**Remote-controlled fire water monitor**

**Who needs it and why**
- Warehouses, hangars and tank yards need a fixed water cannon that finds a fire and fights it before anyone arrives.
- An operator must be able to take over from a control room.

**What it must do**
- Deliver 25 L/s at 0.8 MPa, with a straight jet of at least 50 m.
- Change between solid jet and a fog at least 100° wide within 10 s.
- Turn through at least 300° at 20°/s or faster.
- Tilt from 30° below level to straight up at 7°/s or faster.
- Hold its aim under full recoil with the power off.
- Find a flame by itself and centre the jet on it.

**Fits into**
- EN 1092-1 DN65 PN16 flange: 185 mm outside, four 18 mm holes on a 145 mm circle.
- 24 V DC supply, 170 W.
- RS-485 commands, a wired emergency stop, and a 24 V, 1 A output for the site's valve.

**Limits**
- Height above the flange, pointing up: 750 mm.
- Free space on site: 650 mm radius round the flange centre, down to 200 mm below the flange.
- Mass: 30 kg.
- Waterway tight at 1.6 MPa.
- The fixed foot takes 4,000 N sideways at its top.
- Outdoors, IP65.
- A motor or any cable can be changed on site without opening the waterway.

**Business**
- 300 a year, a middle-priced product.
- Built by a small machining and welding shop. It can pay for simple patterns and small, cheap tools, but not for costly hardened moulds.
- Assembly is by hand with ordinary tools.

The designer's answer:

**What the water does to the machine**

1. **Recoil.** At 0.8 MPa water leaves at √(2 × 800,000 / 1,000) = 40 m/s, so 25 L/s pushes back with 1,000 N. I design for 30 L/s at that speed, which gives 1,200 N.
2. **Separation.** Each rotary joint seals on 65 mm. At 1.6 MPa the water pushes it apart with 1.6 × π/4 × 65² = 5.3 kN.

**Keeping recoil off the drives**

3. **Route of the water.** The shortest route is a bend, a tilt joint and an elbow. It puts the jet at least 76 + 110 + 76 = 262 mm beside the pan axis, and 1,200 N there twists the pan drive with 314 N m. A forked waterway balances this, but needs a second tilt joint and seal. I choose one loop: up, out level, back through a half bend, then through the tilt joint and an elbow. The jet then lies in one plane with the pan axis and crosses the tilt axis, so recoil turns neither drive.
4. **Slant of the half bend.** Laid level, it puts the tilt axis 304 mm up. Pointing straight down, it puts the tilt axis 152 mm up, right through the pan joint. Slanted 30° down, it puts the axis 228 mm up and 132 mm forward, which saves 1,200 × 0.076 = 91 N m of overturning.
5. **Tube.** 304 stainless, 60 × 3.2 mm, with all three bends at 76 mm radius. Hoop stress at 1.6 MPa is 1.6 × 26.8 / 3.2 = 13 MPa. The water runs at 11 m/s, so the bends cost some pressure.

**One joint, used twice**

6. **Bearings.** Balls running in races cut into soft 304 would dent. Each joint has two sealed stainless bearings, 56 mm between centres. With the jet 150 mm from its other bearing, the tilt joint's 61816 carries 1,200 × 150 / 56 = 3.2 kN radially, plus 2.7 kN of thrust at 0.8 MPa, against a static rating of 15 kN. The highest radial load falls on the pan joint's 61814 when the jet points 45° down and passes 174 mm from the other bearing: 1,200 × 174 / 56 = 3.7 kN, against 13 kN.
7. **Leakage.** A U-cup seals the water. What passes it leaves through a 3 mm weep hole between the U-cup and the sealed bearings.
8. **Holding without power.** A spur drive needs a sealed brake on each axis. A single-start worm with a 5.1° lead angle locks itself above a friction of tan 5.1° × cos 20° = 0.084. The worm is hardened 420 stainless and the 50-tooth wheel is phosphor bronze. With a dead supply such a worm would leave the jet missing the flames or hitting people, so its far end can be turned by hand: the brass holder of the encoder's magnet is an 8 mm hexagon, which a socket wrench reaches once the encoder cap is off. A quarter turn of the axis takes 12.5 turns. The holder's 6 mm stem is glued in 12 mm deep; at the tilt motor's 3.9 N m that loads the glue with 6 MPa, where a 5 mm stem would load it with 8 MPa.
9. **Pan drive.** A jet 10 mm out of plane asks for 12 N m, plus seal drag. Even a U-cup that bears on its full 7 mm with a friction of 0.3 drags with only 0.3 × 0.8 × π × 65 × 7 × 0.0325 = 11 N m. The motor gives 1.55 N m × 50 × 0.4 = 31 N m, rated at 30, and 200 / 50 rpm is 24°/s.
10. **Tilt drive.** About 8 kg of nozzle and water, at most 300 mm from the axis, asks for 24 N m plus seal drag. The motor gives 3.9 × 50 × 0.4 = 78 N m, rated at 70, at 8.6°/s. At the 85 N m peak the worm's thrust is 85 / 0.0502 = 1.7 kN. Angular contact bearings take it, so the gearhead carries none.
11. **Ends of travel.** Bolt heads on the wheel trip inductive sensors 5° early, and an encoder on the worm counts out the rest. A stop screw lies 1 to 2° beyond.

**Jet and fog**

12. **What moves.** The central baffle carries 0.8 × π/4 × 52² = 1,700 N, so moving it needs a large actuator. I fix it and slide an outer sleeve 25 mm. Forward, the sleeve turns the sheet into a jet; drawn back, it frees a 120° fog.
13. **Flow gap.** The ring gap is 765 mm². At 40 m/s, 25 L/s needs a discharge coefficient of 25 / 30.6 = 0.82, so the throat is rounded to R6. A six-vane straightener lies upstream.
14. **Sleeve drive.** A 0.5 N m motor turns an M8 screw through three equal gears. It is rated at 300 N and 5 mm/s, and the screw locks itself.

**Finding the flame, wiring and stopping**

15. One near-infrared sensor looks through a vertical slit on the turning body. The other looks along the jet.
16. A cast box on the loop holds the board. The stop loop opens a relay and also puts the motor drivers to sleep. The drivers' current limits plus the valve add up to 8.2 A, above the 7.5 A fuse, so the controller caps the three motors at 5.5 A in sum. With 1 A for the pattern motor, 4.5 A of the rated 4.8 A is left for pan and tilt. That still gives 28 and 65 N m at once, against the 23 and 35 N m they need with seal drag, so starts may take longer but both keep their speed.
17. Eleven plugged leads enter through slit inserts, so any one can be changed. Only two cross the tilt joint. There is no slip ring: the site cable hangs with slack.

**Making 300 a year**

- **Swivel housings (600):** investment cast 304. Bearing and seal seats are turned in one chucking.
- **Base, spigots, covers, flanges, adapter, nozzle:** turned. Their shapes stay round, with a few flats and holes.
- **Bends:** mandrel bent, with straight ends for the weld sockets.
- **Junction box:** sand cast A356, with draft, machined on back, rim, ends and pads.
- **Worms, wheels and gears:** turned. Wheels and gears are then hobbed; worms are hardened, ground and polished.
- **Caps, hoods, sensor housings, gear case and its lid:** milled 6061.
- **Sheet lids, bracket and plates:** laser cut.
- **Straightener and guide tube:** sawn from aluminium extrusions, then machined. The vaned section needs a small die of its own.
- **Wire guard:** printed in PA12, without a tool.
- **Bought:** motors, bearings, seals, sensors, connectors, glands and fasteners.

**Assembly and service**

1. Weld the loop, and the elbow with its spigot and adapter, in jigs. Polish both.
2. Screw the pan spigot into the base and lock it.
3. On each spigot fit cover, bearing, wheel, circlip and second bearing. Lower the housing over them and screw the cover home.
4. Screw in the worm; add its near bearing, gearmotor, encoder, stop and sensors.
5. Fit the seals and bolt the loop to both housings.
6. Add the nozzle, actuator, locators and box. Set the limits and pressure-test.

A gearmotor comes off with four screws while the waterway stays closed.

To aim with a dead supply, press the stop in case power returns, and keep the site's valve shut. Undo the two screws of the encoder cap, turn the worm with an 8 mm socket on an extension, and put the cap back on its O-ring. Only then open the valve by hand. Release the stop once the valve is shut again, because the controller then runs to a limit sensor to find its place.

**Check against the brief**

| Target | Verdict |
|---|---|
| 25 L/s at 0.8 MPa | To be tested; 0.82 assumes full pressure at the gap, and the bends take some. Their loss must be worked out and the 4.4 mm gap widened to suit |
| 50 m throw | To be tested; estimate 55 to 60 m |
| Fog 100°, within 10 s | Angle 120° by geometry, to be tested; 25 mm at 5 mm/s takes 5 s if the sleeve drags with less than 300 N under water, also to be tested |
| Pan 300°, 20°/s | Met: 340°, 24°/s |
| Tilt −30° to +90°, 7°/s | Met: −45° to +90°, 8.6°/s |
| Holds aim unpowered | To be tested under vibration |
| Finds and centres on a flame | To be tested |
| DN65 flange | Met: 185 mm outside, four 18 mm holes on 145 mm |
| RS-485, stop, valve output | Sockets fitted; the board's circuit is to be tested |
| 170 W | Not shown yet: 5.5 A for the motors, 1 A for the valve and 0.5 A for the electronics make 7.0 A, 168 W, but a 2% error in the motors' cap breaks the limit. The board must be measured and the cap lowered to suit |
| Height 750 mm | Met: 660 mm upright, 663 mm as it swings |
| Radius 650 mm, 200 mm below | Met: about 570 mm, and 114 mm at full dip |
| 30 kg | To be weighed; estimate 22 kg, while a sum by pieces gives 25 kg |
| Tight at 1.6 MPa | To be tested |
| 4,000 N on the foot | Met: 4,000 × 75 mm on the 84/72 mm neck gives 11 MPa, against a yield of about 240 MPa for 6061-T6 |
| IP65 | To be tested |
| Motor and cable change | Met; for the pattern motor or its cable the actuator comes off and is sealed again |
| Hand assembly, ordinary tools | To be tried on the first unit; the covers need a pin spanner |
| Middle price | Not costed; parts and shop hours must be added up before release |

**Weak spots and what must change**

- Polished, greased worms may fall below a friction of 0.084. The gearhead and seals then have to hold. If the aim creeps in the vibration test, both gearmotors need brakes that grip without power and can be released by hand; their current comes out of the motors' share.
- A dead supply also shuts the site's valve, which must therefore open by hand too; the buyer has yet to say whether it does. While a worm is turned by hand its encoder cap is off, and that end is open to rain and spray. A shaft seal outside the far bearing must close it before release, and isn't in the model yet.

The model that follows has no such brakes; they hold up its release only if the aim creeps.

design.py (build123d, millimetres) builds the pieces and their assembly, and ends with product, the parts list, where each made piece names the folder of its shop programs. Its other words: bodies: what moves as one, the first standing still; joins: how the copies of a body hold; joints: a tree, each at 0 in the pose drawn; stops: copies that meet at the end of a range; couples: gears, screws, belts and cables; cables: drawn only; order: each copy with the way it comes from, and how far; show: about six seconds of the product at work; stands: false if it is held, hung or bolted down; mounted: what a wall, door or bench holds; carries: the load of its use; yearly: how many are made in a year; spec: the ratings, loads, sizes and flows of such a product; drives: what moves each axis; tools: tool points with their payload. Part 1 of 4:

FILE: design.py
"""Motorised fire water monitor, 25 L/s at 0.8 MPa: pan, tilt and spray pattern, with two flame locators."""

import math

from build123d import *


EDGE_BREAK = 0.5  # on cut edges that a hand meets; small milled pieces are tumbled instead

# ---------------------------------------------------------------- waterway
TUBE_D, BEND_R = 60, 76
TUBE_WALL = 3.2
WATERWAY = TUBE_D - 2 * TUBE_WALL
SOCKET_D, SOCKET_L, WELD_BEVEL = TUBE_D + 0.8, 4, 2  # weld sockets hold straight tube only, its ends sized round after bending
PAN_Z = 99  # underside of the pan swivel
LEVEL_Z = 304  # level run of the loop
LOOP_SLANT = 30
TILT_X = 2 * BEND_R * math.cos(math.radians(LOOP_SLANT))
TILT_Z = LEVEL_Z - 2 * BEND_R * math.sin(math.radians(LOOP_SLANT))
TILT_Y = -79  # outlet face of the tilt swivel
TILT_LEAN = 28  # of the tilt worm
RETURN_TAIL = SOCKET_L + WELD_BEVEL
NOZZLE_Z = 427  # seat of the nozzle on the outlet adapter
PAN_RANGE, TILT_RANGE, STROKE = 340, 135, 25

# ---------------------------------------------------------------- base: EN 1092-1 DN65 PN16, four holes
FLANGE_D, FLANGE_T, FLANGE_PCD, FLANGE_HOLE, FLANGE_TURN = 185, 22, 145, 18, -7
RAISED_D, RAISED_H = 122, 2
NECK_D, BASE_H = 84, 97
BASE_BORE_D, BASE_THREAD, BASE_PITCH, BASE_THREAD_L = 68, 72, 2, 22
INLET_D, INLET_L = 72, 52  # bore of DN65 pipe
LOCK_Z, LOCK_TURN = 70, 52
LOCK_RELIEF_Z, RING_LEAD_IN = 66.5, 2.7  # the O-ring passes the lock screw's hole unsqueezed
LOCK_FLAT, LOCK_FLAT_W = 33, 10  # the lock screw bears on it and clocks the spigot

# ---------------------------------------------------------------- swivel: z from the cover's face, worm at -x, motor at -y
COVER_D, COVER_H = 117, 13
COVER_THREAD, COVER_PITCH, COVER_TOP, COVER_LAND = 108, 1.5, 21.5, 85.2
REGISTER_D, REGISTER_TOP = 109, 14.2  # centres the cover and its bearing
WIPER_D, WIPER_H, SPANNER_R = 93, 4.5, 52.5
WIPER_LIP_D, WIPER_Z = 90.5, 1  # the wiper snaps into a groove behind this lip
BODY_D, BODY_TOP, WAIST_D, WAIST_TOP, RIM_D, HOUSING_TOP = 113, 82, 98, 90, 106, 100
CHAMBER_D, CHAMBER_TOP = 106.5, 65
# The 61816 in the cover takes the water's thrust, the 61814 in the housing the weight; together they take the jet's moment.
OUTER_BEARING_Z, INNER_BEARING_Z, OUTER_SHOULDER_D, INNER_SHOULDER_D = 10, 66, 96, 75
DRAIN_D, WEEP_D, WEEP_Z = 86, 3, 78  # what passes the cup seal runs out before the bearings
SEAL_ID, SEAL_OD, SEAL_H, SEAL_Z, SEAL_GROOVE = 65, 75, 7, 86, 7.2
SPIGOT_BORE, SPIGOT_TIP, SPIGOT_RING, SPIGOT_SOCKET = 60, 96, -6, 2
HOLLOW_D, HOLLOW_TOP, HOLLOW_RAMP = 68, 62, 4  # the bore widens under the wheel
FLANGE_FACE, HUB_D, HUB_TOP = 110, 68, 114
SOCKET_Z = HUB_TOP - RETURN_TAIL
RIM_SCREW_R, RIM_SCREW_TURN, RIM_COUNTERBORE = 44, 30, 5
DOWEL_TURN, DOWEL_D, DOWEL_L, DOWEL_SINK = 270, 5, 12, 7.5  # under the bend, where no driver reaches, a dowel clocks the flange
MODULE, TEETH, WORM_PITCH_D, WORM_Z = 2, 50, 22.4, 40  # single start, right hand
LEAD_ANGLE = math.degrees(math.asin(MODULE / WORM_PITCH_D))
WHEEL_PITCH_D = MODULE * TEETH / math.cos(math.radians(LEAD_ANGLE))
LEAD = math.pi * WHEEL_PITCH_D / TEETH
WORM_X = -(WHEEL_PITCH_D + WORM_PITCH_D) / 2
WHEEL_BORE_D, WHEEL_FACE, WHEEL_HUB_D, WHEEL_SEAT, WHEEL_BACKLASH = 80, 12, 93, 20, 0.15
WHEEL_NOSE_D, WHEEL_NOSE_L = 85, 1.5  # bears on the 61816's inner ring
WHEEL_D, HOB_R = 105.9, 14  # throated by a hob a little larger than the worm, so that the teeth bear on a line and not on their ends
WHEEL_LOW, WHEEL_TOP = WORM_Z - WHEEL_FACE / 2, WORM_Z + WHEEL_FACE / 2
KEY_W, KEY_L, KEY_Z, KEY_SINK, KEY_ROOM = 6, 20, 34, 3.5, 2.8  # DIN 6885
DOG_Z = 26.5  # the dogs are hexagon bolts, whose solid heads face the sensors
# A dog trips its sensor 5 degrees before the end of travel; the controller slows and counts the rest on the encoder. The stop lies 1 to 2 degrees beyond.
DOG_REST = (360 - PAN_RANGE) / 2  # a dog's angle from the stop screw at the end of travel
DOG_TURN = 180 - DOG_REST - TILT_RANGE / 2  # of each dog hole from the keyway
WORM_TUBE_D, WORM_TUBE_END = 37, 50
WORM_BORE_D, WORM_SHOULDER, WORM_COLLAR, CAP_SPIGOT_D = 30, 42, -44, 20
WORM_L, WORM_NECK_D, WORM_NECK_L, WORM_ROOT_W, WORM_ENDS = 36, 17.2, 10, 1.5, (-54, 44)
WORM_SHIM_T = 0.5  # picked so that the angular contact bearings have no end float
FACE_CORD, FACE_GLAND_W, FACE_GLAND_H = 1.5, 2, 1.15  # O-rings under gearhead and cap
HOLDER_D, HOLDER_FLATS, HOLDER_L, HOLDER_STEM, ENCODER_MAGNET = 9.6, 8, 8, (6, 12), (6, 2.5)  # brass keeps the magnet's field out of the worm's steel; a socket wrench turns the hexagon when the supply is dead
WORM_SOCKET_L, WORM_KEYWAY_L = 29, 15
NIPPLE_BOSS_D, NIPPLE_BOSS_R = 12, 20.5
PLATE_Y, PLATE_T = -59, 7
PAD_X, PAD_W, PAD_TOP = 62, 40, 56
HOOD_H, HOOD_LOW, HOOD_WALL = 30, 10, 3
HOOD_POCKET_Z, HOOD_SCREW_Y, HOOD_SCREW_Z, HOOD_LEAD_X, HOOD_LEAD_Y = (17, 42), 15, 48, 82, 7.5
# Sensors and stop screw are set from outside, against a gauge that stands on the milled pad.
SENSOR_Y, SENSOR_X, SENSOR_L = 9, 50.1, 18  # 0.9 off the dog, held by its lock nut
STOP_D, STOP_L, STOP_POINT_D, STOP_POINT_L = 8, 16, 5.5, 4.3  # ISO 4028
CAP_W, CAP_L, CAP_LID_T, CAP_SCREW_R = 34, 14, 6, 15.25
CAP_SPIGOT_L, CAP_THREAD_L, CAP_FLOOR = 2.5, 5.75, 1
VENT_Y = 45  # a set screw, taken out while grease is pumped in
ENCODER_D, ENCODER_L, ENCODER_Y = 18, 10, 54

# ---------------------------------------------------------------- gearmotor: 70 mm frame, four M5 on 82, pilot 30
MOTOR_W, MOTOR_D, MOTOR_CORNER, MOTOR_HOLES, MOTOR_OFFSET = 70, 68, 5, 58, 15
GEARHEAD_L, MOTOR_FLANGE_T, MOTOR_FRAME_L, MOTOR_CAP_L = 48, 7, 86, 14
MOTOR_SHAFT_D, MOTOR_SHAFT_L, MOTOR_KEY_W, MOTOR_PILOT_L = 10, 32, 4, 4
MOTOR_LEAD_TURN, MOTOR_BUSH_D, MAGNET_SCREW_TURN, MAGNET_SCREW_Z = 48, 11, 160, 38
MOTOR_X = WORM_X - MOTOR_OFFSET

# ---------------------------------------------------------------- nozzle: z from its seat, sleeve forward
ADAPTER_D, ADAPTER_T, ADAPTER_FLAT, ADAPTER_HUB_D, ADAPTER_HUB_L = 86, 13, 42.5, 66, 3
ADAPTER_LOW = -ADAPTER_T - ADAPTER_HUB_L
ADAPTER_SOCKET = ADAPTER_LOW + SOCKET_L
OUTLET_THREAD, OUTLET_PITCH, OUTLET_L, NOSE_D, NOSE_END = 64, 2, 13, 61, 28  # M64 x 2 outlet
COLLAR_D, COLLAR_H = 87, 24
BARREL_D = 77
BARREL_END = 201  # the fog just clears the lip of the sleeve drawn back
BARREL_THREAD, BARREL_PITCH, BARREL_START, BARREL_RINGS = 72, 1.5, 14, (132, 188)
VANES, VANE_T, VANE_D, VANE_HUB_D, VANE_L, VANE_TOP = 6, 2, 60, 18, 58, 150
FOG_ANGLE, THROAT_D, MOUTH_D, BAFFLE_D, BAFFLE_GAP, BAFFLE_TOP, BAFFLE_SEAT = 120, 52, 72, 66, 4.4, 207, 200
THROAT_ROUND = 6
FOG_SLOPE = 1 / math.tan(math.radians(FOG_ANGLE / 2))
THROAT_Z = BARREL_END - (MOUTH_D - THROAT_D) / 2 * FOG_SLOPE
STEM_D, STEM_THREAD, STEM_ENDS, STEM_HOLE_Z = 14, 10, (132, 213), 168
BAFFLE_FOOT = THROAT_Z + BAFFLE_GAP / math.sin(math.radians(FOG_ANGLE / 2)) - (THROAT_D - STEM_D) / 2 * FOG_SLOPE
SLEEVE_D, SLEEVE_REAR_D, SLEEVE_LOW, SLEEVE_STEP, SLEEVE_TOP, SLEEVE_MOUTH_D = 104, 91, 124, 165, 233, 98
SLEEVE_FLAT_TOP = 186
SLEEVE_RING_ROOT, SLEEVE_RELIEF_D, SLEEVE_RELIEF_L = 71.7, 78.6, 10  # the O-rings are squeezed 12 %, and pass the rod bolt's hole free

# ---------------------------------------------------------------- pattern actuator, in the nozzle's frame
ROD_Y, ROD_D, ROD_FLATS, ROD_TOP, ROD_FLAT_L, ROD_BOLT_Z, FOOT_BOLT_Z = 60, 20, 18, 183, 20, 174, -6.5
WASHER_T = 1.6
SLEEVE_FLAT = ROD_Y - ROD_FLATS / 2 - WASHER_T
CASE_W, CASE_IN, CASE_OUT, CASE_CORNER, CASE_FOOT, CASE_LOW, CASE_TOP, CASE_END_D = 34, ADAPTER_FLAT + WASHER_T, 79.5, 5, -20, 2, 24, 40
CASE_LID_TOP = 30
GUIDE_W, GUIDE_IN, GUIDE_TOP = 30, 46.5, 127
GEAR_MODULE, GEAR_TEETH, GEAR_FACE, GEAR_HUB_D, GEAR_L, GEAR_Z, GEAR_SHAFT, GEAR_BACKLASH = 1, 22, 8, 16, 16.5, 7, 8, 0.12
GEAR_SCREW_Z, CASE_FLOOR, TRAIN_TURN = 12.5, 6.5, 176
ROD_AT, IDLER_AT, PINION_AT = [(k * GEAR_MODULE * GEAR_TEETH * math.cos(math.radians(TRAIN_TURN)), ROD_Y + k * GEAR_MODULE * GEAR_TEETH * math.sin(math.radians(TRAIN_TURN))) for k in range(3)]
TIE_AT = [(-10, 74), (10, 74)]
REED_AT, REED_D, REED_L = [(-3.2, 74.5), (3.2, 74.5)], 5, 17
CASE_SCREW_AT = (-22, 77.7)
CASE_CABLE_Z, CASE_CABLE_TURN = 20, 225
GUARD_Z, GUARD_T, GUARD_SLOT, GUARD_WALL = 15.7, 0.8, 17.2, 1  # parts the wires from the gears
IDLER_PIN_L = 26  # it also dowels the case to its lid
THRUST_Z, SCREW_PITCH, NUT_Z, NUT_L, NUT_THREAD, MAGNET_T = 27, 1.25, 75, 18, 14, 3
ROD_LOW = NUT_Z + 2 * MAGNET_T
REED_PAST = 3  # a contact lies at mid-length and closes 4 mm from the ferrite ring, so 1 mm before the stroke's end
REED_TOPS = [NUT_Z + 1.5 * MAGNET_T + REED_L / 2 + off for off in (-STROKE - REED_PAST, REED_PAST)]
SMALL_MOTOR_D, SMALL_MOTOR_L, SMALL_MOTOR_PCD, SMALL_MOTOR_PILOT = 38, 74, 28, 22
SMALL_MOTOR_LEAD = (PINION_AT[0], PINION_AT[1] + 14.5)
LEAD_HOLES, LEAD_HOLE_D = [*REED_AT, SMALL_MOTOR_LEAD], 4

# ---------------------------------------------------------------- nozzle's flame locator, in the nozzle's frame
RING_D, RING_FLAT, ARM_T, ARM_W, ARM_END, SLIT, EAR_W, EAR_END, CLAMP_X = 94, 43.5, 15, 15, 154, 2, 8, 64, 57
ARM_Y, ARM_TOP = (SLIT + ARM_W) / 2, COLLAR_H + ARM_T
ARM_SCREWS = [(132, ARM_Y), (142, ARM_Y)]  # they close two spare mounting holes
LENS_X, LENS_TUBE_D, LENS_TUBE_H, LENS_D = 105, 20, 15, 16
BLOCK_L, BLOCK_W, BLOCK_H, COVER_SHEET = 36, 32, 27, 2
EYE_D, EYE_L, EYE_RING = 24, 16, 20  # an O-ring seals the sensor's face to the block
BLOCK_SCREWS = [(x, y) for x in (-14, 14) for y in (-12, 12)]

# ---------------------------------------------------------------- body's flame locator: x forward, y up, from the middle of its round nose
LOCATOR_AT, LOCATOR_T, LOCATOR_WALL = (126, 56, 224), 44, 4
NOSE_R, LOCATOR_BACK, LOCATOR_LOW, LOCATOR_STEP, LOCATOR_TOP = 40, -42, -36, 50, 99
LOCATOR_SCREWS = [(-27, 92), (-35, 34), (-35, -15), (10, 51)]
SLIT_W, SLIT_SAW_D, SLIT_SAW_X, SLIT_Z = 3, 80, 57, 10  # it looks past the outside of the actuator
BRACKET_T, BRACKET_X, BRACKET_Y, BRACKET_WALL_Y, BRACKET_H, BRACKET_BOLT_Y, BRACKET_BOLT_Z = 5, 28, (-30, 97), 26, 31, (65, 89), 227

# ---------------------------------------------------------------- junction box: z from its back toward the lid, sockets at +x
BOX_L, BOX_H, BOX_DEPTH, BOX_Y, BOX_Z = 190, 150, 42, -134.5, 265
BOX_WALL, BOX_END_WALL, BOX_FLOOR, BOX_DRAFT = 4.5, 8, 4, 1
LID_T, LID_GAP, LID_SCREW_IN = 3, 2, 10
GASKET_T, LID_SPACER_D, LID_POST = 3, 7, 18  # closed-cell foam, squeezed by a third down to four spacers
SOCKET_PITCH, GLAND_PITCH, ENTRY_Z = 36.5, 50, 21
SOCKET_W, SOCKET_HOLES, SOCKET_BODY_D = 30, 23, 20
SOCKET_GASKET_T, SOCKET_GAP, SOCKET_THREAD_L = 1, 0.8, 5.2  # the screws' holes are blind
EXIT_D = {"Hood": 7.5, "Cap": 6, "Case": 8, "Locator": 9, "Block": 9}  # each lead passes with its plug on, and a slit bush closes the way
LIMIT_CABLE, SIGNAL_CABLE, MOTOR_CABLE, LOCATOR_LEAD, PAN_CABLE = 3, 4, 5, 6, 7.5
SLEEVING_D, SLEEVING_WALL, SLEEVING_END, DROOP_AT, DROOP_R, DROOP_L = 17, 0.6, 56, 92, 30, 38
GREY_HOLES = {"pan motor": (3.4, 0.4, PAN_CABLE), "body locator": (-3.8, -1.8, LOCATOR_LEAD), "pan encoder": (-3.3, 3.9, SIGNAL_CABLE),
              "pan left": (0.5, 5.6, LIMIT_CABLE), "pan right": (0.9, -5.4, LIMIT_CABLE)}  # in the glands' inserts
BLACK_HOLES = {"tilt motor": (-2, -4, MOTOR_CABLE), "tilt encoder": (-5, 0.5, SIGNAL_CABLE), "tilt up": (-3.2, 4.5, LIMIT_CABLE), "tilt down": (0.6, 5.5, LIMIT_CABLE),
               "actuator": (3.7, -2.6, MOTOR_CABLE), "nozzle locator": (4.1, 2.8, SIGNAL_CABLE)}
TIE_W, TIE_T, TIE_ROOM, TIE_CROWN_R, TIE_TURN, BUNDLE_TIE_TURN, TIE_TAILS = 3.6, 1.2, 5.8, 22, 45, -75, (55, 40)
BOX_PLATE_L, BOX_PLATE_H, BOX_PLATE_T, MOUNT_PITCH, MOUNT_Z = 76, 44, 6, (56, 28), 5
BOARD_L, BOARD_H, BOARD_T, BOARD_Z, BOARD_HOLES = 100, 127, 1.6, 15, (92, 119)
PLUGS = {"pan encoder": 50.5, "body locator": 39.5, "pan motor": 29.5, "pan left": 20.3, "pan right": 11.1, "tilt up": 1.9, "tilt down": -7.3,
         "tilt encoder": -17.5, "tilt motor": -27.6, "actuator": -38.7, "nozzle locator": -50.6}  # along the board's edge
DRIVER_X, HEAT_PAD_D, HEAT_PAD_T, HEAT_GAP = -12, 9, 1.2, 1  # posts lead the two big drivers' heat into the casting
BOARD_POST_X, POST_R, MOUNT_PAD_R = 30, 5.5, 7.5
NAME_L, NAME_W, NAME_T, NAME_X = 90, 20, 0.8, 27

# ---------------------------------------------------------------- standard parts
PITCH = {3: 0.5, 4: 0.7, 5: 0.8, 6: 1, 8: 1.25, 10: 1.5}
CLEAR = {3: 3.4, 4: 4.5, 5: 5.5, 6: 6.6, 8: 8.4}
CAP_HEAD = {3: (5.5, 2.5), 4: (7, 3), 5: (8.5, 4), 6: (10, 5)}  # head, key
HEX_HEAD = {5: (8, 3.5), 8: (13, 5.3)}  # across flats, height
PAN_HEAD = {3: (5.6, 2.4), 4: (8, 3.1), 5: (9.5, 3.7)}  # head, height
BEARINGS = {"71903": (17, 30, 7, 21.2), "7200": (10, 30, 9, 18.3), "608": (8, 22, 7, 12.5), "61816": (80, 100, 10, 88), "61814": (70, 90, 10, 78)}  # bore, outside, width, inner ring
DOWN, UP = (Align.CENTER, Align.CENTER, Align.MAX), (Align.CENTER, Align.CENTER, Align.MIN)


# ================================================================ features
def polar(r, angle, centre=(0, 0)):
    return centre[0] + r * math.cos(math.radians(angle)), centre[1] + r * math.sin(math.radians(angle))


def grid(dx, dy, centre=(0, 0)):
    return [(centre[0] + i * dx / 2, centre[1] + j * dy / 2) for i, j in ((1, 1), (-1, 1), (-1, -1), (1, -1))]


def facing(origin, normal, x_dir=None):
    return Location(Plane(origin=origin, x_dir=x_dir, z_dir=normal))


def half_section(outside, inside=None):
    """Half section of a turned piece. Corners rise in z: (diameter, z), with a chamfer, or with 0 and a radius."""
    corners = outside + (inside or [(0, outside[0][1]), (0, outside[-1][1])])[::-1]
    with BuildSketch() as section:
        Polygon(*[(d / 2, z) for d, z, *_ in corners], align=None)
        for d, z, *edge in corners:
            if edge:
                corner = section.vertices().sort_by_distance((d / 2, z, 0))[0]
                chamfer(corner, edge[0]) if edge[0] else fillet(corner, edge[1])
    return Plane.XZ * section.sketch


def band(d1, d2, z1, z2):
    """Half section of a plain ring or groove."""
    return half_section([(max(d1, d2), z1), (max(d1, d2), z2)], [(min(d1, d2), z1), (min(d1, d2), z2)])


def grooves(*sizes):
    for size in sizes:
        revolve(band(*size), Axis.Z, mode=Mode.SUBTRACT)


def bore(d, depth):
    Cylinder(d / 2, depth, align=DOWN, mode=Mode.SUBTRACT)


def tapped(size, depth):
    bore(size, depth)
    bore(size - PITCH[size], depth + 2 * PITCH[size])


def notch(width, depth):
    """A slot with a round floor, open toward +x."""
    bore(width, depth)
    Box(width, width, depth, align=(Align.MIN, Align.CENTER, Align.MAX), mode=Mode.SUBTRACT)


def involute_flank(module, teeth, backlash, tip, helix=0, shift=0):
    """A flank of 20 degrees from the root up: radii, and half the tooth's angle at each."""
    r = module * teeth / 2 / math.cos(math.radians(helix))
    pressure = math.atan(math.tan(math.radians(20)) / math.cos(math.radians(helix)))
    base, root = r * math.cos(pressure), r - 1.25 * module + shift
    involute = lambda a: math.tan(a) - a
    half = math.pi / 2 / teeth + (shift * math.tan(pressure) - backlash / 2) / r + involute(pressure)
    return [(q, math.degrees(half - involute(math.acos(min(base / q, 1))))) for q in [root + (tip - root) * k / 5 for k in range(6)]]


def tooth_outline(module, teeth, backlash):
    """Spur teeth, one of them on +x."""
    flank = involute_flank(module, teeth, backlash, module * (teeth / 2 + 1))
    (root, foot), (tip, crest) = flank[0], flank[-1]
    with BuildSketch() as outline:
        with BuildLine():
            for k in range(teeth):
                a, pitch = 360 * k / teeth, 360 / teeth
                Spline(*[polar(q, a - half) for q, half in flank])
                ThreePointArc(polar(tip, a - crest), polar(tip, a), polar(tip, a + crest))
                Spline(*[polar(q, a + half) for q, half in flank[::-1]])
                ThreePointArc(polar(root, a + foot), polar(root, a + pitch / 2), polar(root, a + pitch - foot))
        make_face()
    return outline.sketch


# ================================================================ base and spigots
BASE_SEAT = BASE_H - BASE_THREAD_L
BASE_OUTSIDE = [(RAISED_D, 0, EDGE_BREAK), (RAISED_D, RAISED_H), (FLANGE_D, RAISED_H, 1), (FLANGE_D, FLANGE_T, 1.5), (NECK_D, FLANGE_T, 0, 5), (NECK_D, BASE_H, 0.5)]
BASE_INSIDE = [(INLET_D, 0, 1), (INLET_D, INLET_L), (BASE_BORE_D, INLET_L + 3), (BASE_BORE_D, LOCK_RELIEF_Z - RING_LEAD_IN), (BASE_THREAD - BASE_PITCH, LOCK_RELIEF_Z),
               (BASE_THREAD - BASE_PITCH, BASE_SEAT), (BASE_THREAD, BASE_SEAT), (BASE_THREAD, BASE_H, 0.3)]
BASE_RELIEF = (BASE_THREAD, BASE_THREAD + 0.4, BASE_SEAT, BASE_SEAT + 4)
FLANGE_HOLES = [polar(FLANGE_PCD / 2, FLANGE_TURN + 90 * k) for k in range(4)]


def radial(r, angle, z):
    return facing((*polar(r, angle), z), (*polar(1, angle), 0))


def make_base():
    with BuildPart() as base:
        revolve(half_section(BASE_OUTSIDE, BASE_INSIDE), Axis.Z)
        grooves(BASE_RELIEF)
        with Locations(*[(x, y, FLANGE_T) for x, y in FLANGE_HOLES]):
            bore(FLANGE_HOLE, FLANGE_T)
        chamfer(base.edges(Select.LAST).filter_by(GeomType.CIRCLE).filter_by(lambda e: abs(e.radius - FLANGE_HOLE / 2) < 0.01), EDGE_BREAK)
        with Locations(radial(NECK_D / 2, LOCK_TURN, LOCK_Z)):
            bore(6, NECK_D / 4)
    return base.part


SEAT_D, SEAT_END = WHEEL_BORE_D - 0.1, WHEEL_TOP + 8
OUTER_JOURNAL, INNER_JOURNAL = BEARINGS["61816"][0] + 0.01, BEARINGS["61814"][0] + 0.01  # k5 seats
INNER_BEARING_TOP = INNER_BEARING_Z + BEARINGS["61814"][2]
SPIGOT_NOSE = [(NECK_D, OUTER_BEARING_Z, 0.3), (OUTER_JOURNAL, OUTER_BEARING_Z), (OUTER_JOURNAL, WHEEL_SEAT - 0.5), (SEAT_D, WHEEL_SEAT), (SEAT_D, SEAT_END, 0.8),
               (INNER_SHOULDER_D, SEAT_END), (INNER_SHOULDER_D, INNER_BEARING_Z, 0.3), (INNER_JOURNAL, INNER_BEARING_Z), (INNER_JOURNAL, INNER_BEARING_TOP + 0.5, 0.8),
               (SEAL_ID, INNER_BEARING_TOP + 0.5), (SEAL_ID, SPIGOT_TIP - 2.5), (SEAL_ID - 1.8, SPIGOT_TIP)]
CIRCLIP_GROOVE = (WHEEL_BORE_D, 76.5, WHEEL_TOP, WHEEL_TOP + 2.65)  # DIN 471, 80
PAN_SHOULDER = BASE_H - PAN_Z
PAN_THREAD_END, PAN_SPIGOT_END = PAN_SHOULDER - 18, PAN_SHOULDER - 41
PAN_SPIGOT_OUTSIDE = [(BASE_BORE_D - 0.1, PAN_SPIGOT_END, 0.8), (BASE_BORE_D - 0.1, PAN_THREAD_END), (BASE_THREAD, PAN_THREAD_END, 1.3), (BASE_THREAD, PAN_SHOULDER), (NECK_D, PAN_SHOULDER, 0.3), *SPIGOT_NOSE]
PAN_SPIGOT_INSIDE = [(SPIGOT_BORE, PAN_SPIGOT_END, 1.5), (SPIGOT_BORE, SPIGOT_TIP, 0.3)]
PAN_SPIGOT_RING = (BASE_BORE_D, BASE_BORE_D - 4, PAN_SPIGOT_END + 3, PAN_SPIGOT_END + 6.3)
PAN_SPIGOT_RELIEF = (BASE_THREAD, BASE_THREAD - 3, PAN_SHOULDER - 4, PAN_SHOULDER)
TILT_SPIGOT_OUTSIDE = [(NECK_D, SPIGOT_RING, 1.5), *SPIGOT_NOSE]
TILT_SPIGOT_INSIDE = [(SOCKET_D, SPIGOT_RING, SPIGOT_SOCKET - SPIGOT_RING - SOCKET_L), (SOCKET_D, SPIGOT_SOCKET), (WATERWAY, SPIGOT_SOCKET), (WATERWAY, SPIGOT_SOCKET + 2), (SPIGOT_BORE, SPIGOT_SOCKET + 5), (SPIGOT_BORE, SPIGOT_TIP, 0.3)]
PAN_HOLLOW, TILT_HOLLOW = [[(SPIGOT_BORE, low), (HOLLOW_D, low + HOLLOW_RAMP), (HOLLOW_D, HOLLOW_TOP - HOLLOW_RAMP), (SPIGOT_BORE, HOLLOW_TOP)] for low in (PAN_SHOULDER + 3, SPIGOT_SOCKET + 6)]


def spigot(outside, inside, hollow, *own_grooves):
    with BuildPart() as pivot:
        revolve(half_section(outside, inside), Axis.Z)
        grooves(CIRCLIP_GROOVE, *own_grooves)
        revolve(half_section(hollow), Axis.Z, mode=Mode.SUBTRACT)
        with BuildSketch(Plane.YZ.offset(WHEEL_BORE_D / 2 - KEY_SINK)):
            with Locations((0, KEY_Z)):
                SlotOverall(KEY_L, KEY_W, rotation=90)
        extrude(amount=KEY_W, mode=Mode.SUBTRACT)
    return pivot.part


WHEEL_TURNS = (180 - DOG_TURN, -DOG_REST - DOG_TURN)
LOCK_FLAT_TURN = LOCK_TURN - WHEEL_TURNS[0]


def make_pan_spigot():
    # Flat and keyseat, like the base's holes, are timed to the thread with a master nut and plug: this sets the pan's zero
    with BuildPart() as pivot:
        add(spigot(PAN_SPIGOT_OUTSIDE, PAN_SPIGOT_INSIDE, PAN_HOLLOW, PAN_SPIGOT_RING, PAN_SPIGOT_RELIEF))
        with Locations(Location((0, 0, LOCK_Z - PAN_Z), LOCK_FLAT_TURN) * Pos(LOCK_FLAT, 0)):
            Box(LOCK_FLAT_W, BASE_BORE_D, LOCK_FLAT_W, align=(Align.MIN, Align.CENTER, Align.CENTER), mode=Mode.SUBTRACT)
    return pivot.part


def make_tilt_spigot():
    return spigot(TILT_SPIGOT_OUTSIDE, TILT_SPIGOT_INSIDE, TILT_HOLLOW)


# ================================================================ swivel
OUTER_SEAT_D, INNER_SEAT_D, SEAL_LAND = BEARINGS["61816"][1], BEARINGS["61814"][1], SEAL_ID + 0.5
HOUSING_OUTSIDE = [(BODY_D, COVER_H), (BODY_D, BODY_TOP, 0, 1.5), (WAIST_D, BODY_TOP, 0, 1.5), (WAIST_D, WAIST_TOP, 0, 1.5), (RIM_D, WAIST_TOP, 0, 1), (RIM_D, HOUSING_TOP)]
HOUSING_INSIDE = [(REGISTER_D, COVER_H, 0.2), (REGISTER_D, REGISTER_TOP + 0.3), (COVER_THREAD, REGISTER_TOP + 0.3), (COVER_THREAD, COVER_TOP + 2.5), (CHAMBER_D, COVER_TOP + 2.5), (CHAMBER_D, CHAMBER_TOP),
                  (INNER_SEAT_D, CHAMBER_TOP, 0.8), (INNER_SEAT_D, INNER_BEARING_TOP), (DRAIN_D, INNER_BEARING_TOP), (DRAIN_D, SEAL_Z - 4), (SEAL_LAND, SEAL_Z - 4, 0.8), (SEAL_LAND, HOUSING_TOP)]
HOUSING_RELIEF = (COVER_THREAD, COVER_THREAD + 0.4, COVER_TOP, COVER_TOP + 2.5)
SEAL_POCKET = (SEAL_LAND, SEAL_OD, SEAL_Z, HOUSING_TOP)
RIM_RING_POCKET = (SEAL_OD, SEAL_OD + 4, HOUSING_TOP - 3.2, HOUSING_TOP)
RIM_SCREWS = [polar(RIM_SCREW_R, turn) for turn in range(RIM_SCREW_TURN, 360, 60) if turn != DOWEL_TURN]
RIM_DOWEL = polar(RIM_SCREW_R, DOWEL_TURN)
CAP_SCREWS = [polar(CAP_SCREW_R, turn) for turn in (135, 315)]
MOTOR_SCREWS = grid(MOTOR_HOLES, MOTOR_HOLES, (MOTOR_X, WORM_Z))
WORM_SHIM_Y = WORM_COLLAR - BEARINGS["71903"][2]
WORM_CIRCLIP_Y = WORM_SHIM_Y - WORM_SHIM_T
WORM_CIRCLIP_D, WORM_CIRCLIP_W = 31.4, 1.3  # DIN 472, 30


def on_worm(y, way=1):
    return facing((WORM_X, y, WORM_Z), (0, way, 0), (1, 0, 0))


def on_pad(y, z, x=PAD_X):
    return facing((x, y, z), (1, 0, 0), (0, 1, 0))


def off_worm(r, y):
    return facing((WORM_X - r, y, WORM_Z), (-1, 0, 0))


def housing_body(stock=0):
    """The housing's outside, with so much stock on the faces that are machined."""
    outside = [(BODY_D, COVER_H - stock), *HOUSING_OUTSIDE[1:-1], (RIM_D, HOUSING_TOP + stock)]
    with BuildPart() as body:
        revolve(half_section(outside), Axis.Z)
        with Locations(on_worm(PLATE_Y + PLATE_T)):
            Cylinder(WORM_TUBE_D / 2, WORM_TUBE_END + stock - PLATE_Y - PLATE_T, align=UP)
        fillet(body.edges(Select.NEW), 3)
        with BuildSketch(Plane.XZ.offset(-PLATE_Y - PLATE_T)):
            with Locations((MOTOR_X, WORM_Z)):
                RectangleRounded(MOTOR_W, MOTOR_W, MOTOR_CORNER)
        extrude(amount=PLATE_T + stock)
        fillet([e for e in body.edges().filter_by(GeomType.CIRCLE) if abs(e.radius - WORM_TUBE_D / 2) < 0.01 and e.center().Y < PLATE_Y + PLATE_T + 0.01], 1.4)
        with Locations(off_worm(NIPPLE_BOSS_R, 0)):
            Cylinder(NIPPLE_BOSS_D / 2, NIPPLE_BOSS_D / 2, align=DOWN)
        fillet(body.edges(Select.NEW), 1)
        with Locations((PAD_X + stock, 0, COVER_H - stock)):
            Box(PAD_X / 2, PAD_W, PAD_TOP - COVER_H + stock, align=(Align.MAX, Align.CENTER, Align.MIN))
        fillet(body.edges(Select.NEW).filter_by(lambda e: e.center().Z > COVER_H + 1), 1)
    return body.part


def make_swivel_housing():
    with BuildPart() as housing:
        add(housing_body())
        revolve(half_section(HOUSING_INSIDE), Axis.Z, mode=Mode.SUBTRACT)
        grooves(HOUSING_RELIEF, SEAL_POCKET, RIM_RING_POCKET)
        with Locations(on_worm(PLATE_Y, -1)):
            bore(WORM_BORE_D, WORM_SHOULDER - PLATE_Y)
            bore(CAP_SPIGOT_D, WORM_TUBE_END - PLATE_Y)
            bore(WORM_BORE_D + 2 * FACE_GLAND_W, FACE_GLAND_H)
        with Locations(on_worm(PLATE_Y + FACE_GLAND_H, -1)):
            Cone(WORM_BORE_D / 2, WORM_BORE_D / 2 + 0.4, 0.4, align=DOWN, mode=Mode.SUBTRACT)
        with Locations(on_worm(WORM_TUBE_END)):
            bore(CAP_SPIGOT_D + 2 * FACE_GLAND_W, FACE_GLAND_H)
            with Locations(*CAP_SCREWS):
                tapped(3, CAP_THREAD_L)
        with Locations(on_worm(WORM_CIRCLIP_Y)):
            bore(WORM_CIRCLIP_D, WORM_CIRCLIP_W)
        with Locations(*[facing((x, PLATE_Y, z), (0, -1, 0)) for x, z in MOTOR_SCREWS]):
            bore(5, PLATE_T)
        with Locations(*[(x, y, HOUSING_TOP) for x, y in RIM_SCREWS]):
            tapped(5, 13)
        with Locations((*RIM_DOWEL, HOUSING_TOP)):
            bore(DOWEL_D - 0.02, DOWEL_SINK)
        with Locations(on_pad(0, WEEP_Z)):
            bore(WEEP_D, PAD_X - DRAIN_D / 2 + 1)
        with Locations(on_pad(0, DOG_Z)):
            bore(STOP_D, 12)
        with Locations(on_pad(-SENSOR_Y, DOG_Z), on_pad(SENSOR_Y, DOG_Z)):
            bore(5, 12)
        with Locations(on_pad(-HOOD_SCREW_Y, HOOD_SCREW_Z), on_pad(HOOD_SCREW_Y, HOOD_SCREW_Z)):
            bore(3, 12)
        with Locations(off_worm(NIPPLE_BOSS_R, 0)):
            bore(6, 10)
        with Locations(off_worm(WORM_TUBE_D / 2, VENT_Y)):
            bore(4, 10)
    return housing.part


COVER_OUTSIDE = [(COVER_D, 0, 1), (COVER_D, COVER_H, 0.5), (REGISTER_D - 0.04, COVER_H), (REGISTER_D - 0.04, REGISTER_TOP, 0.2), (COVER_THREAD, REGISTER_TOP), (COVER_THREAD, COVER_TOP, 0.8)]
WIPER_TOP = WIPER_Z + WIPER_H
WIPER_GROOVE = (WIPER_LIP_D, WIPER_D, WIPER_Z, WIPER_TOP)
COVER_INSIDE = [(WIPER_LIP_D, 0, 0.3), (WIPER_LIP_D, WIPER_TOP), (COVER_LAND, WIPER_TOP), (COVER_LAND, WIPER_TOP + 2.5), (OUTER_SHOULDER_D, WIPER_TOP + 2.5), (OUTER_SHOULDER_D, OUTER_BEARING_Z),
                (OUTER_SEAT_D, OUTER_BEARING_Z), (OUTER_SEAT_D, COVER_TOP, 0.6)]
COVER_RELIEF = (COVER_THREAD, COVER_THREAD - 2.2, REGISTER_TOP, REGISTER_TOP + 2.5)
SPANNER_HOLES = [polar(SPANNER_R, 0), polar(SPANNER_R, 180)]


def make_swivel_cover():
    with BuildPart() as cover:
        revolve(half_section(COVER_OUTSIDE, COVER_INSIDE), Axis.Z)
        grooves(COVER_RELIEF, WIPER_GROOVE)
        with Locations(*[facing((x, y, 0), (0, 0, -1)) for x, y in SPANNER_HOLES]):
            bore(5, 3.5)
    return cover.part


WHEEL_OUTSIDE = [(WHEEL_NOSE_D, WHEEL_SEAT, 0.3), (WHEEL_NOSE_D, WHEEL_SEAT + WHEEL_NOSE_L), (WHEEL_HUB_D, WHEEL_SEAT + WHEEL_NOSE_L, 0.5), (WHEEL_HUB_D, WHEEL_LOW), (WHEEL_D, WHEEL_LOW), (WHEEL_D, WHEEL_TOP)]
WHEEL_INSIDE = [(WHEEL_BORE_D, WHEEL_SEAT, 0.6), (WHEEL_BORE_D, WHEEL_TOP, 0.3)]
WHEEL_THROAT_R = WORM_PITCH_D / 2 - MODULE


def throat_rise(z):
    """How far the hob's arc lifts the teeth, so far from the wheel's middle."""
    return HOB_R - math.sqrt(HOB_R ** 2 - z ** 2)


def wheel_gap(z):
    """Section of the gap between two teeth."""
    flank = involute_flank(MODULE, TEETH, WHEEL_BACKLASH, WHEEL_D / 2 + 0.5, LEAD_ANGLE, throat_rise(z))
    middle = 180 / TEETH + math.degrees(2 * z * math.tan(math.radians(LEAD_ANGLE)) / WHEEL_PITCH_D)
    sides = [[polar(r, middle + side * (180 / TEETH - half)) for r, half in flank] for side in (-1, 1)]
    with BuildSketch() as gap:
        with BuildLine():
            Spline(*sides[0])
            Line(sides[0][-1], sides[1][-1])
            Spline(*sides[1][::-1])
            Line(sides[1][0], sides[0][0])
        make_face()
    return Pos(0, 0, WORM_Z + z) * gap.sketch


def make_worm_wheel():
    gap = loft([wheel_gap((WHEEL_FACE + 1) * k / 6) for k in range(-3, 4)])
    with BuildPart() as wheel:
        revolve(half_section(WHEEL_OUTSIDE, WHEEL_INSIDE), Axis.Z)
        with Locations((0, 0, WORM_Z)):
            Torus(-WORM_X, WHEEL_THROAT_R, mode=Mode.SUBTRACT)
        with PolarLocations(0, TEETH):
            add(gap, mode=Mode.SUBTRACT)
        Box(WHEEL_BORE_D / 2 + KEY_ROOM, KEY_W, WHEEL_TOP, align=(Align.MIN, Align.CENTER, Align.MIN), mode=Mode.SUBTRACT)
        with Locations(*[radial(WHEEL_HUB_D / 2, side * DOG_TURN, DOG_Z) for side in (1, -1)]):
            bore(5, 10)
    return wheel.part


WORM_TIP_D, WORM_ROOT_D = WORM_PITCH_D + 2 * MODULE, WORM_PITCH_D - 2.5 * MODULE
FAR_BEARING_Y = WORM_SHOULDER - BEARINGS["7200"][2]
WORM_NECK_END = WORM_L / 2 + WORM_NECK_L
NEAR_JOURNAL, FAR_JOURNAL = BEARINGS["71903"][0] + 0.01, BEARINGS["7200"][0] - 0.01  # m5 and g6 seats: the worm slides out of its far bearing, which cannot pass the wheel
WORM_OUTSIDE = [(NEAR_JOURNAL, WORM_ENDS[0], 0.5), (NEAR_JOURNAL, WORM_COLLAR), (20, WORM_COLLAR, 0.3), (20, -WORM_L / 2), (WORM_TIP_D, -WORM_L / 2, 2), (WORM_TIP_D, WORM_L / 2, 2), (WORM_NECK_D, WORM_L / 2),
                (WORM_NECK_D, WORM_NECK_END), (14, WORM_NECK_END + 2), (14, FAR_BEARING_Y), (FAR_JOURNAL, FAR_BEARING_Y), (FAR_JOURNAL, WORM_SHOULDER), (9.8, WORM_SHOULDER + 0.5), (9.8, WORM_ENDS[1], 0.5)]
WORM_RUN_OUT = (20, WORM_NECK_D, -WORM_NECK_END, -WORM_L / 2)


def make_worm():
    flare = (WORM_TIP_D / 2 + 0.5 - WORM_ROOT_D / 2) * math.tan(math.radians(20))
    with BuildSketch(Plane.XZ) as gap:
        Polygon((WORM_ROOT_D / 2, -WORM_ROOT_W / 2), (WORM_TIP_D / 2 + 0.5, -WORM_ROOT_W / 2 - flare), (WORM_TIP_D / 2 + 0.5, WORM_ROOT_W / 2 + flare), (WORM_ROOT_D / 2, WORM_ROOT_W / 2), align=None)
    turn = sweep(gap.sketch, Helix(LEAD, LEAD, WORM_PITCH_D / 2), is_frenet=True)
    with BuildPart() as worm:
        revolve(half_section(WORM_OUTSIDE), Axis.Z)
        grooves(WORM_RUN_OUT)
        for k in range(-4, 4):
            add(Pos(0, 0, k * LEAD) * turn, mode=Mode.SUBTRACT)
        with Locations(facing((0, 0, WORM_ENDS[0]), (0, 0, -1))):
            bore(MOTOR_SHAFT_D, WORM_SOCKET_L)
        with Locations((0, 0, WORM_ENDS[0])):
            Box(MOTOR_SHAFT_D / 2 + 1.8, MOTOR_KEY_W, WORM_KEYWAY_L, align=(Align.MIN, Align.CENTER, Align.MIN), mode=Mode.SUBTRACT)
        with Locations((0, 0, WORM_ENDS[1])):
            bore(HOLDER_STEM[0] + 0.1, HOLDER_STEM[1] + 0.5)
    return worm.part


HOLDER_OUTSIDE = [(HOLDER_STEM[0], -HOLDER_STEM[1], 0.4), (HOLDER_STEM[0], 0), (HOLDER_D, 0), (HOLDER_D, HOLDER_L, 0.4)]


def make_magnet_holder():
    with BuildPart() as holder:
        revolve(half_section(HOLDER_OUTSIDE), Axis.Z)
        hexagon(HOLDER_FLATS, -HOLDER_STEM[1], HOLDER_L, Mode.INTERSECT)
        with Locations((0, 0, HOLDER_L)):
            bore(ENCODER_MAGNET[0] + 0.1, ENCODER_MAGNET[1])
    return holder.part


ENCODER_SEAT, ENCODER_LEAD_Z, HOLDER_ROOM_D = ENCODER_Y - WORM_TUBE_END, CAP_L - EXIT_D["Cap"] / 2, HOLDER_D + 2.4
CAP_EXIT = facing((0, -CAP_W / 2, ENCODER_LEAD_Z), (0, -1, 0), (0, 0, 1))


def cap_outline():
    with BuildSketch() as outline:
        RectangleRounded(CAP_W, CAP_W, 3)
    return outline.sketch


def make_encoder_cap():
    """Its floor shuts the worm's tube; the encoder drops in from outside, its lead into the notch."""
    with BuildPart() as cap:
        extrude(cap_outline(), CAP_L)
        Cylinder(CAP_SPIGOT_D / 2 - 0.03, CAP_SPIGOT_L, align=DOWN)
        chamfer(cap.edges().group_by(Axis.Z)[0], 0.4)
        with Locations((0, 0, ENCODER_SEAT - CAP_FLOOR)):
            bore(HOLDER_ROOM_D, CAP_L)
        with Locations((0, 0, CAP_L)):
            bore(ENCODER_D + 0.2, CAP_L - ENCODER_SEAT)
            with Locations(*CAP_SCREWS):
                bore(CLEAR[3], CAP_L)
        with Locations(CAP_EXIT):
            notch(EXIT_D["Cap"], CAP_W / 2)
    return cap.part


def make_cap_lid():
    with BuildPart() as lid:
        extrude(cap_outline(), CAP_LID_T)
        with Locations(*[(x, y, CAP_LID_T) for x, y in CAP_SCREWS]):
            bore(CLEAR[3], CAP_LID_T)
    return lid.part


def hood_outline():
    with BuildSketch() as outline:
        with Locations((0, (HOOD_LOW + PAD_TOP) / 2)):
            RectangleRounded(PAD_W, PAD_TOP - HOOD_LOW, 2)
    return outline.sketch


def hood_pocket():
    with BuildSketch() as pocket:
        with Locations((0, sum(HOOD_POCKET_Z) / 2)):
            RectangleRounded(PAD_W - 2 * HOOD_WALL, HOOD_POCKET_Z[1] - HOOD_POCKET_Z[0], 6.5)
    return pocket.sketch


HOOD_SCREWS, HOOD_COUNTERBORE = [(-HOOD_SCREW_Y, HOOD_SCREW_Z), (HOOD_SCREW_Y, HOOD_SCREW_Z)], 3.5
HOOD_EXITS = [facing((side * HOOD_LEAD_Y, PAD_TOP, HOOD_LEAD_X - PAD_X), (0, 1, 0)) for side in (-1, 1)]


def make_limit_hood():
    with BuildPart() as hood:
        extrude(hood_outline(), HOOD_H)
        extrude(hood_pocket(), HOOD_H - HOOD_WALL, mode=Mode.SUBTRACT)
        with Locations(*[(x, y, HOOD_H) for x, y in HOOD_SCREWS]):
            bore(CLEAR[3], HOOD_H)
            bore(6, HOOD_COUNTERBORE)
        with Locations(*HOOD_EXITS):
            bore(EXIT_D["Hood"], PAD_TOP - DOG_Z)
    return hood.part


# ================================================================ loop and outlet
# Both weldments are tacked and welded in jigs, which take the flanges by pilot and dowel hole, the spigot by seat and keyseat, and the adapter by nose and flat
PILOT_END = SEAL_Z + SEAL_GROOVE
LOOP_FLANGE_OUTSIDE = [(SEAL_OD - 0.06, PILOT_END, 0.8), (SEAL_OD - 0.06, HOUSING_TOP), (RIM_D, HOUSING_TOP, 0.5), (RIM_D, FLANGE_FACE, 1), (HUB_D, FLANGE_FACE), (HUB_D, HUB_TOP, 1)]
LOOP_FLANGE_INSIDE = [(SEAL_ID + 1, PILOT_END, 0.3), (SEAL_ID + 1, SPIGOT_TIP + 1), (SPIGOT_BORE, SPIGOT_TIP + 1), (WATERWAY, SOCKET_Z - 4), (WATERWAY, SOCKET_Z), (SOCKET_D, SOCKET_Z), (SOCKET_D, HUB_TOP, WELD_BEVEL)]


def make_loop_flange():
    with BuildPart() as flange:
        revolve(half_section(LOOP_FLANGE_OUTSIDE, LOOP_FLANGE_INSIDE), Axis.Z)
        with Locations(*[(x, y, FLANGE_FACE) for x, y in RIM_SCREWS]):
            bore(CLEAR[5], FLANGE_FACE - HOUSING_TOP)
            bore(10, RIM_COUNTERBORE)
        with Locations((*RIM_DOWEL, FLANGE_FACE)):
            bore(DOWEL_D + 0.1, FLANGE_FACE - HOUSING_TOP)
    return flange.part


# straight, angle, straight
RISING_BEND = (LEVEL_Z - BEND_R - PAN_Z - SOCKET_Z, 90, SOCKET_Z - TILT_Y - BEND_R)
RETURN_BEND = (RETURN_TAIL, 180, RETURN_TAIL)
OUTLET_BEND = (SPIGOT_SOCKET - TILT_Y - BEND_R, 90, NOZZLE_Z + ADAPTER_SOCKET - TILT_Z - BEND_R)


def bent_tube(first, angle, last):
    with BuildPart() as tube:
        with BuildLine(Plane.XZ):
            lead_in = Line((0, 0), (0, first))
            bend = CenterArc((BEND_R, first), BEND_R, 180, -angle)
            Line(bend @ 1, bend @ 1 + (bend % 1) * last)
        with BuildSketch():
            Circle(TUBE_D / 2)
            Circle(WATERWAY / 2, mode=Mode.SUBTRACT)
        sweep()
    return tube.part


def make_rising_bend():
    return bent_tube(*RISING_BEND)


def make_return_bend():
    return bent_tube(*RETURN_BEND)


def make_outlet_elbow():
    return bent_tube(*OUTLET_BEND)


ADAPTER_OUTSIDE = [(ADAPTER_HUB_D, ADAPTER_LOW, 1.5), (ADAPTER_HUB_D, -ADAPTER_T), (ADAPTER_D, -ADAPTER_T, 0.8), (ADAPTER_D, 0, 0.5), (OUTLET_THREAD, 0), (OUTLET_THREAD, OUTLET_L - 1.5), (NOSE_D - 0.1, OUTLET_L), (NOSE_D - 0.1, NOSE_END, 0.8)]
ADAPTER_INSIDE = [(SOCKET_D, ADAPTER_LOW, 0.5), (SOCKET_D, ADAPTER_SOCKET), (WATERWAY, ADAPTER_SOCKET), (THROAT_D, FOOT_BOLT_Z), (THROAT_D, NOSE_END, 2)]
ADAPTER_RING = (NOSE_D, NOSE_D - 4, NOSE_END - 7, NOSE_END - 3.7)
ADAPTER_RELIEF = (OUTLET_THREAD, OUTLET_THREAD - 3, 0, 3)
FOOT_THREAD_L = 9.5


def make_outlet_adapter():
    with BuildPart() as adapter:
        revolve(half_section(ADAPTER_OUTSIDE, ADAPTER_INSIDE), Axis.Z)
        grooves(ADAPTER_RING, ADAPTER_RELIEF)
        with Locations(facing((0, ADAPTER_FLAT, FOOT_BOLT_Z), (0, 1, 0), (1, 0, 0))):
            Box(ADAPTER_D, ADAPTER_D, ADAPTER_T, align=UP, mode=Mode.SUBTRACT)
            tapped(8, FOOT_THREAD_L)
    return adapter.part


# ================================================================ nozzle
COLLAR_OUTSIDE = [(COLLAR_D, 0, 3), (COLLAR_D, COLLAR_H, 0.5)]
COLLAR_INSIDE = [(OUTLET_THREAD, 0, 0.3), (OUTLET_THREAD, OUTLET_L), (BARREL_THREAD, OUTLET_L), (BARREL_THREAD, COLLAR_H, 0.2)]
COLLAR_RELIEF = (BARREL_THREAD, BARREL_THREAD + 0.4, OUTLET_L, OUTLET_L + 2.5)


def make_nozzle_collar():
    with BuildPart() as collar:
        revolve(half_section(COLLAR_OUTSIDE, COLLAR_INSIDE), Axis.Z)
        grooves(COLLAR_RELIEF)
    return collar.part


BARREL_OUTSIDE = [(BARREL_THREAD, BARREL_START, 1), (BARREL_THREAD, COLLAR_H), (BARREL_D - 0.1, COLLAR_H, 0.3), (BARREL_D - 0.1, BARREL_END, 1)]
BARREL_INSIDE = [(NOSE_D, BARREL_START, 1), (NOSE_D, VANE_TOP - VANE_L - 2), (VANE_D, VANE_TOP - VANE_L), (VANE_D, VANE_TOP), (THROAT_D, VANE_TOP, 1.5), (THROAT_D, THROAT_Z, 0, THROAT_ROUND), (MOUTH_D, BARREL_END)]
BARREL_RELIEF = (BARREL_THREAD, BARREL_THREAD - 2.2, COLLAR_H - 2.5, COLLAR_H)

BARREL_GROOVES = [(BARREL_D, SLEEVE_RING_ROOT, z - 2, z + 2) for z in BARREL_RINGS]


def make_barrel():
    with BuildPart() as barrel:
        revolve(half_section(BARREL_OUTSIDE, BARREL_INSIDE), Axis.Z)
        grooves(BARREL_RELIEF, *BARREL_GROOVES)
    return barrel.part


VANE_OUTSIDE, VANE_THREAD_L = [(VANE_D + 0.06, 0, 0.4), (VANE_D + 0.06, VANE_L, 0.6)], 21


def vane_cells():
    with BuildSketch() as cells:
        Circle(VANE_D / 2 - VANE_T)
        Circle(VANE_HUB_D / 2, mode=Mode.SUBTRACT)
        with PolarLocations(VANE_D / 4, VANES):
            Rectangle(VANE_D / 2, VANE_T, mode=Mode.SUBTRACT)
        fillet(cells.vertices(), 1.5)
    return cells.sketch


def make_straightener():
    with BuildPart() as vanes:
        revolve(half_section(VANE_OUTSIDE), Axis.Z)
        extrude(vane_cells(), VANE_L, dir=(0, 0, 1), mode=Mode.SUBTRACT)
        with Locations((0, 0, VANE_L)):
            tapped(STEM_THREAD, VANE_THREAD_L)
    return vanes.part


STEM_OUTSIDE = [(STEM_THREAD, STEM_ENDS[0], 1), (STEM_THREAD, VANE_TOP), (STEM_D, VANE_TOP, 0.3), (STEM_D, BAFFLE_FOOT, 0.3), (STEM_THREAD, BAFFLE_FOOT), (STEM_THREAD, STEM_ENDS[1], 1)]
STEM_RELIEF = (STEM_THREAD, STEM_THREAD - 2.2, VANE_TOP - 3, VANE_TOP)


def make_stem():
    with BuildPart() as stem:
        revolve(half_section(STEM_OUTSIDE), Axis.Z)
        grooves(STEM_RELIEF)
        with Locations(radial(STEM_D / 2, 0, STEM_HOLE_Z)):
            bore(4, STEM_D)  # for a tommy bar
    return stem.part


BAFFLE_OUTSIDE = [(STEM_D, BAFFLE_FOOT), (BAFFLE_D, BAFFLE_FOOT + (BAFFLE_D - STEM_D) / 2 * FOG_SLOPE), (BAFFLE_D, BAFFLE_TOP, 0.5)]
BAFFLE_INSIDE = [(STEM_THREAD + 0.1, BAFFLE_FOOT, 0.5), (STEM_THREAD + 0.1, BAFFLE_SEAT), (28, BAFFLE_SEAT), (28, BAFFLE_TOP, 0.5)]


def make_baffle():
    with BuildPart() as baffle:
        revolve(half_section(BAFFLE_OUTSIDE, BAFFLE_INSIDE), Axis.Z)
    return baffle.part


SLEEVE_OUTSIDE = [(SLEEVE_REAR_D, SLEEVE_LOW, 1), (SLEEVE_REAR_D, SLEEVE_STEP), (SLEEVE_D, SLEEVE_STEP + 4), (SLEEVE_D, SLEEVE_TOP, 1)]
SLEEVE_INSIDE = [(BARREL_D + 2, SLEEVE_LOW), (BARREL_D, SLEEVE_LOW + 2.5), (BARREL_D, SLEEVE_TOP - (SLEEVE_MOUTH_D - BARREL_D) / 2 * FOG_SLOPE), (SLEEVE_MOUTH_D, SLEEVE_TOP)]
SLEEVE_RELIEF = [(d, ROD_BOLT_Z + z) for d, z in ((BARREL_D, -SLEEVE_RELIEF_L / 2 - 2.5), (SLEEVE_RELIEF_D, -SLEEVE_RELIEF_L / 2), (SLEEVE_RELIEF_D, SLEEVE_RELIEF_L / 2), (BARREL_D, SLEEVE_RELIEF_L / 2 + 2.5))]


def make_sleeve():
    # Hard anodised; bore and O-rings are packed with silicone grease
    with BuildPart() as sleeve:
        revolve(half_section(SLEEVE_OUTSIDE, SLEEVE_INSIDE), Axis.Z)
        revolve(half_section(SLEEVE_RELIEF), Axis.Z, mode=Mode.SUBTRACT)
        with Locations((0, SLEEVE_FLAT, SLEEVE_FLAT_TOP)):
            Box(SLEEVE_D, SLEEVE_D, SLEEVE_FLAT_TOP - SLEEVE_STEP, align=(Align.CENTER, Align.MIN, Align.MAX), mode=Mode.SUBTRACT)
        with Locations(radial(SLEEVE_FLAT, 90, ROD_BOLT_Z)):
            bore(8, SLEEVE_D / 4)
    return sleeve.part


# ================================================================ pattern actuator
# Case, lid, guide and motor meet on liquid gasket; the washers under foot and rod are picked so that the rod runs free
def case_foot():
    with BuildSketch() as foot:
        with Locations((0, (CASE_IN + CASE_OUT) / 2)):
            RectangleRounded(CASE_W, CASE_OUT - CASE_IN, CASE_CORNER)
    return foot.sketch


def case_outline():
    """The foot and the motor's round end, joined by tangents."""
    corners = [(CASE_W / 2 - CASE_CORNER, CASE_IN + CASE_CORNER), (CASE_W / 2 - CASE_CORNER, CASE_OUT - CASE_CORNER)]
    inner = [(-x, y) for x, y in corners]
    touch = []
    for (x, y), side in zip(inner, (-1, 1)):
        reach = math.dist((x, y), PINION_AT)
        normal = math.degrees(math.atan2(y - PINION_AT[1], x - PINION_AT[0]) + side * math.acos((CASE_END_D / 2 - CASE_CORNER) / reach))
        touch.append((polar(CASE_END_D / 2, normal, PINION_AT), polar(CASE_CORNER, normal, (x, y))))
    with BuildSketch() as outline:
        add(case_foot())
        with Locations(PINION_AT):
            Circle(CASE_END_D / 2)
        Polygon(*touch[0], *touch[1][::-1], align=None)
    return outline.sketch


def case_pocket():
    with BuildSketch() as pocket:
        SlotCenterPoint(IDLER_AT, PINION_AT, GEAR_MODULE * (GEAR_TEETH + 2) + 1.4)
        with Locations(PINION_AT):
            Circle(CASE_END_D / 2 - 3)
        with Locations((0, REED_AT[0][1] - 3)):
            RectangleRounded(11, 11, 3.2)  # way down from the reed switches
    return pocket.sketch


TIE_SEAT, TIE_COUNTERBORE = 0, 7.5
TIE_SEAL_T = 1  # a bonded seal under each head keeps the spray out of the case
CASE_EXIT = facing((*polar(CASE_END_D / 2, CASE_CABLE_TURN, PINION_AT), CASE_CABLE_Z), (*polar(1, CASE_CABLE_TURN), 0), (0, 0, 1))
KEY_TURN = TRAIN_TURN + 90  # the gears' set screws face across the train
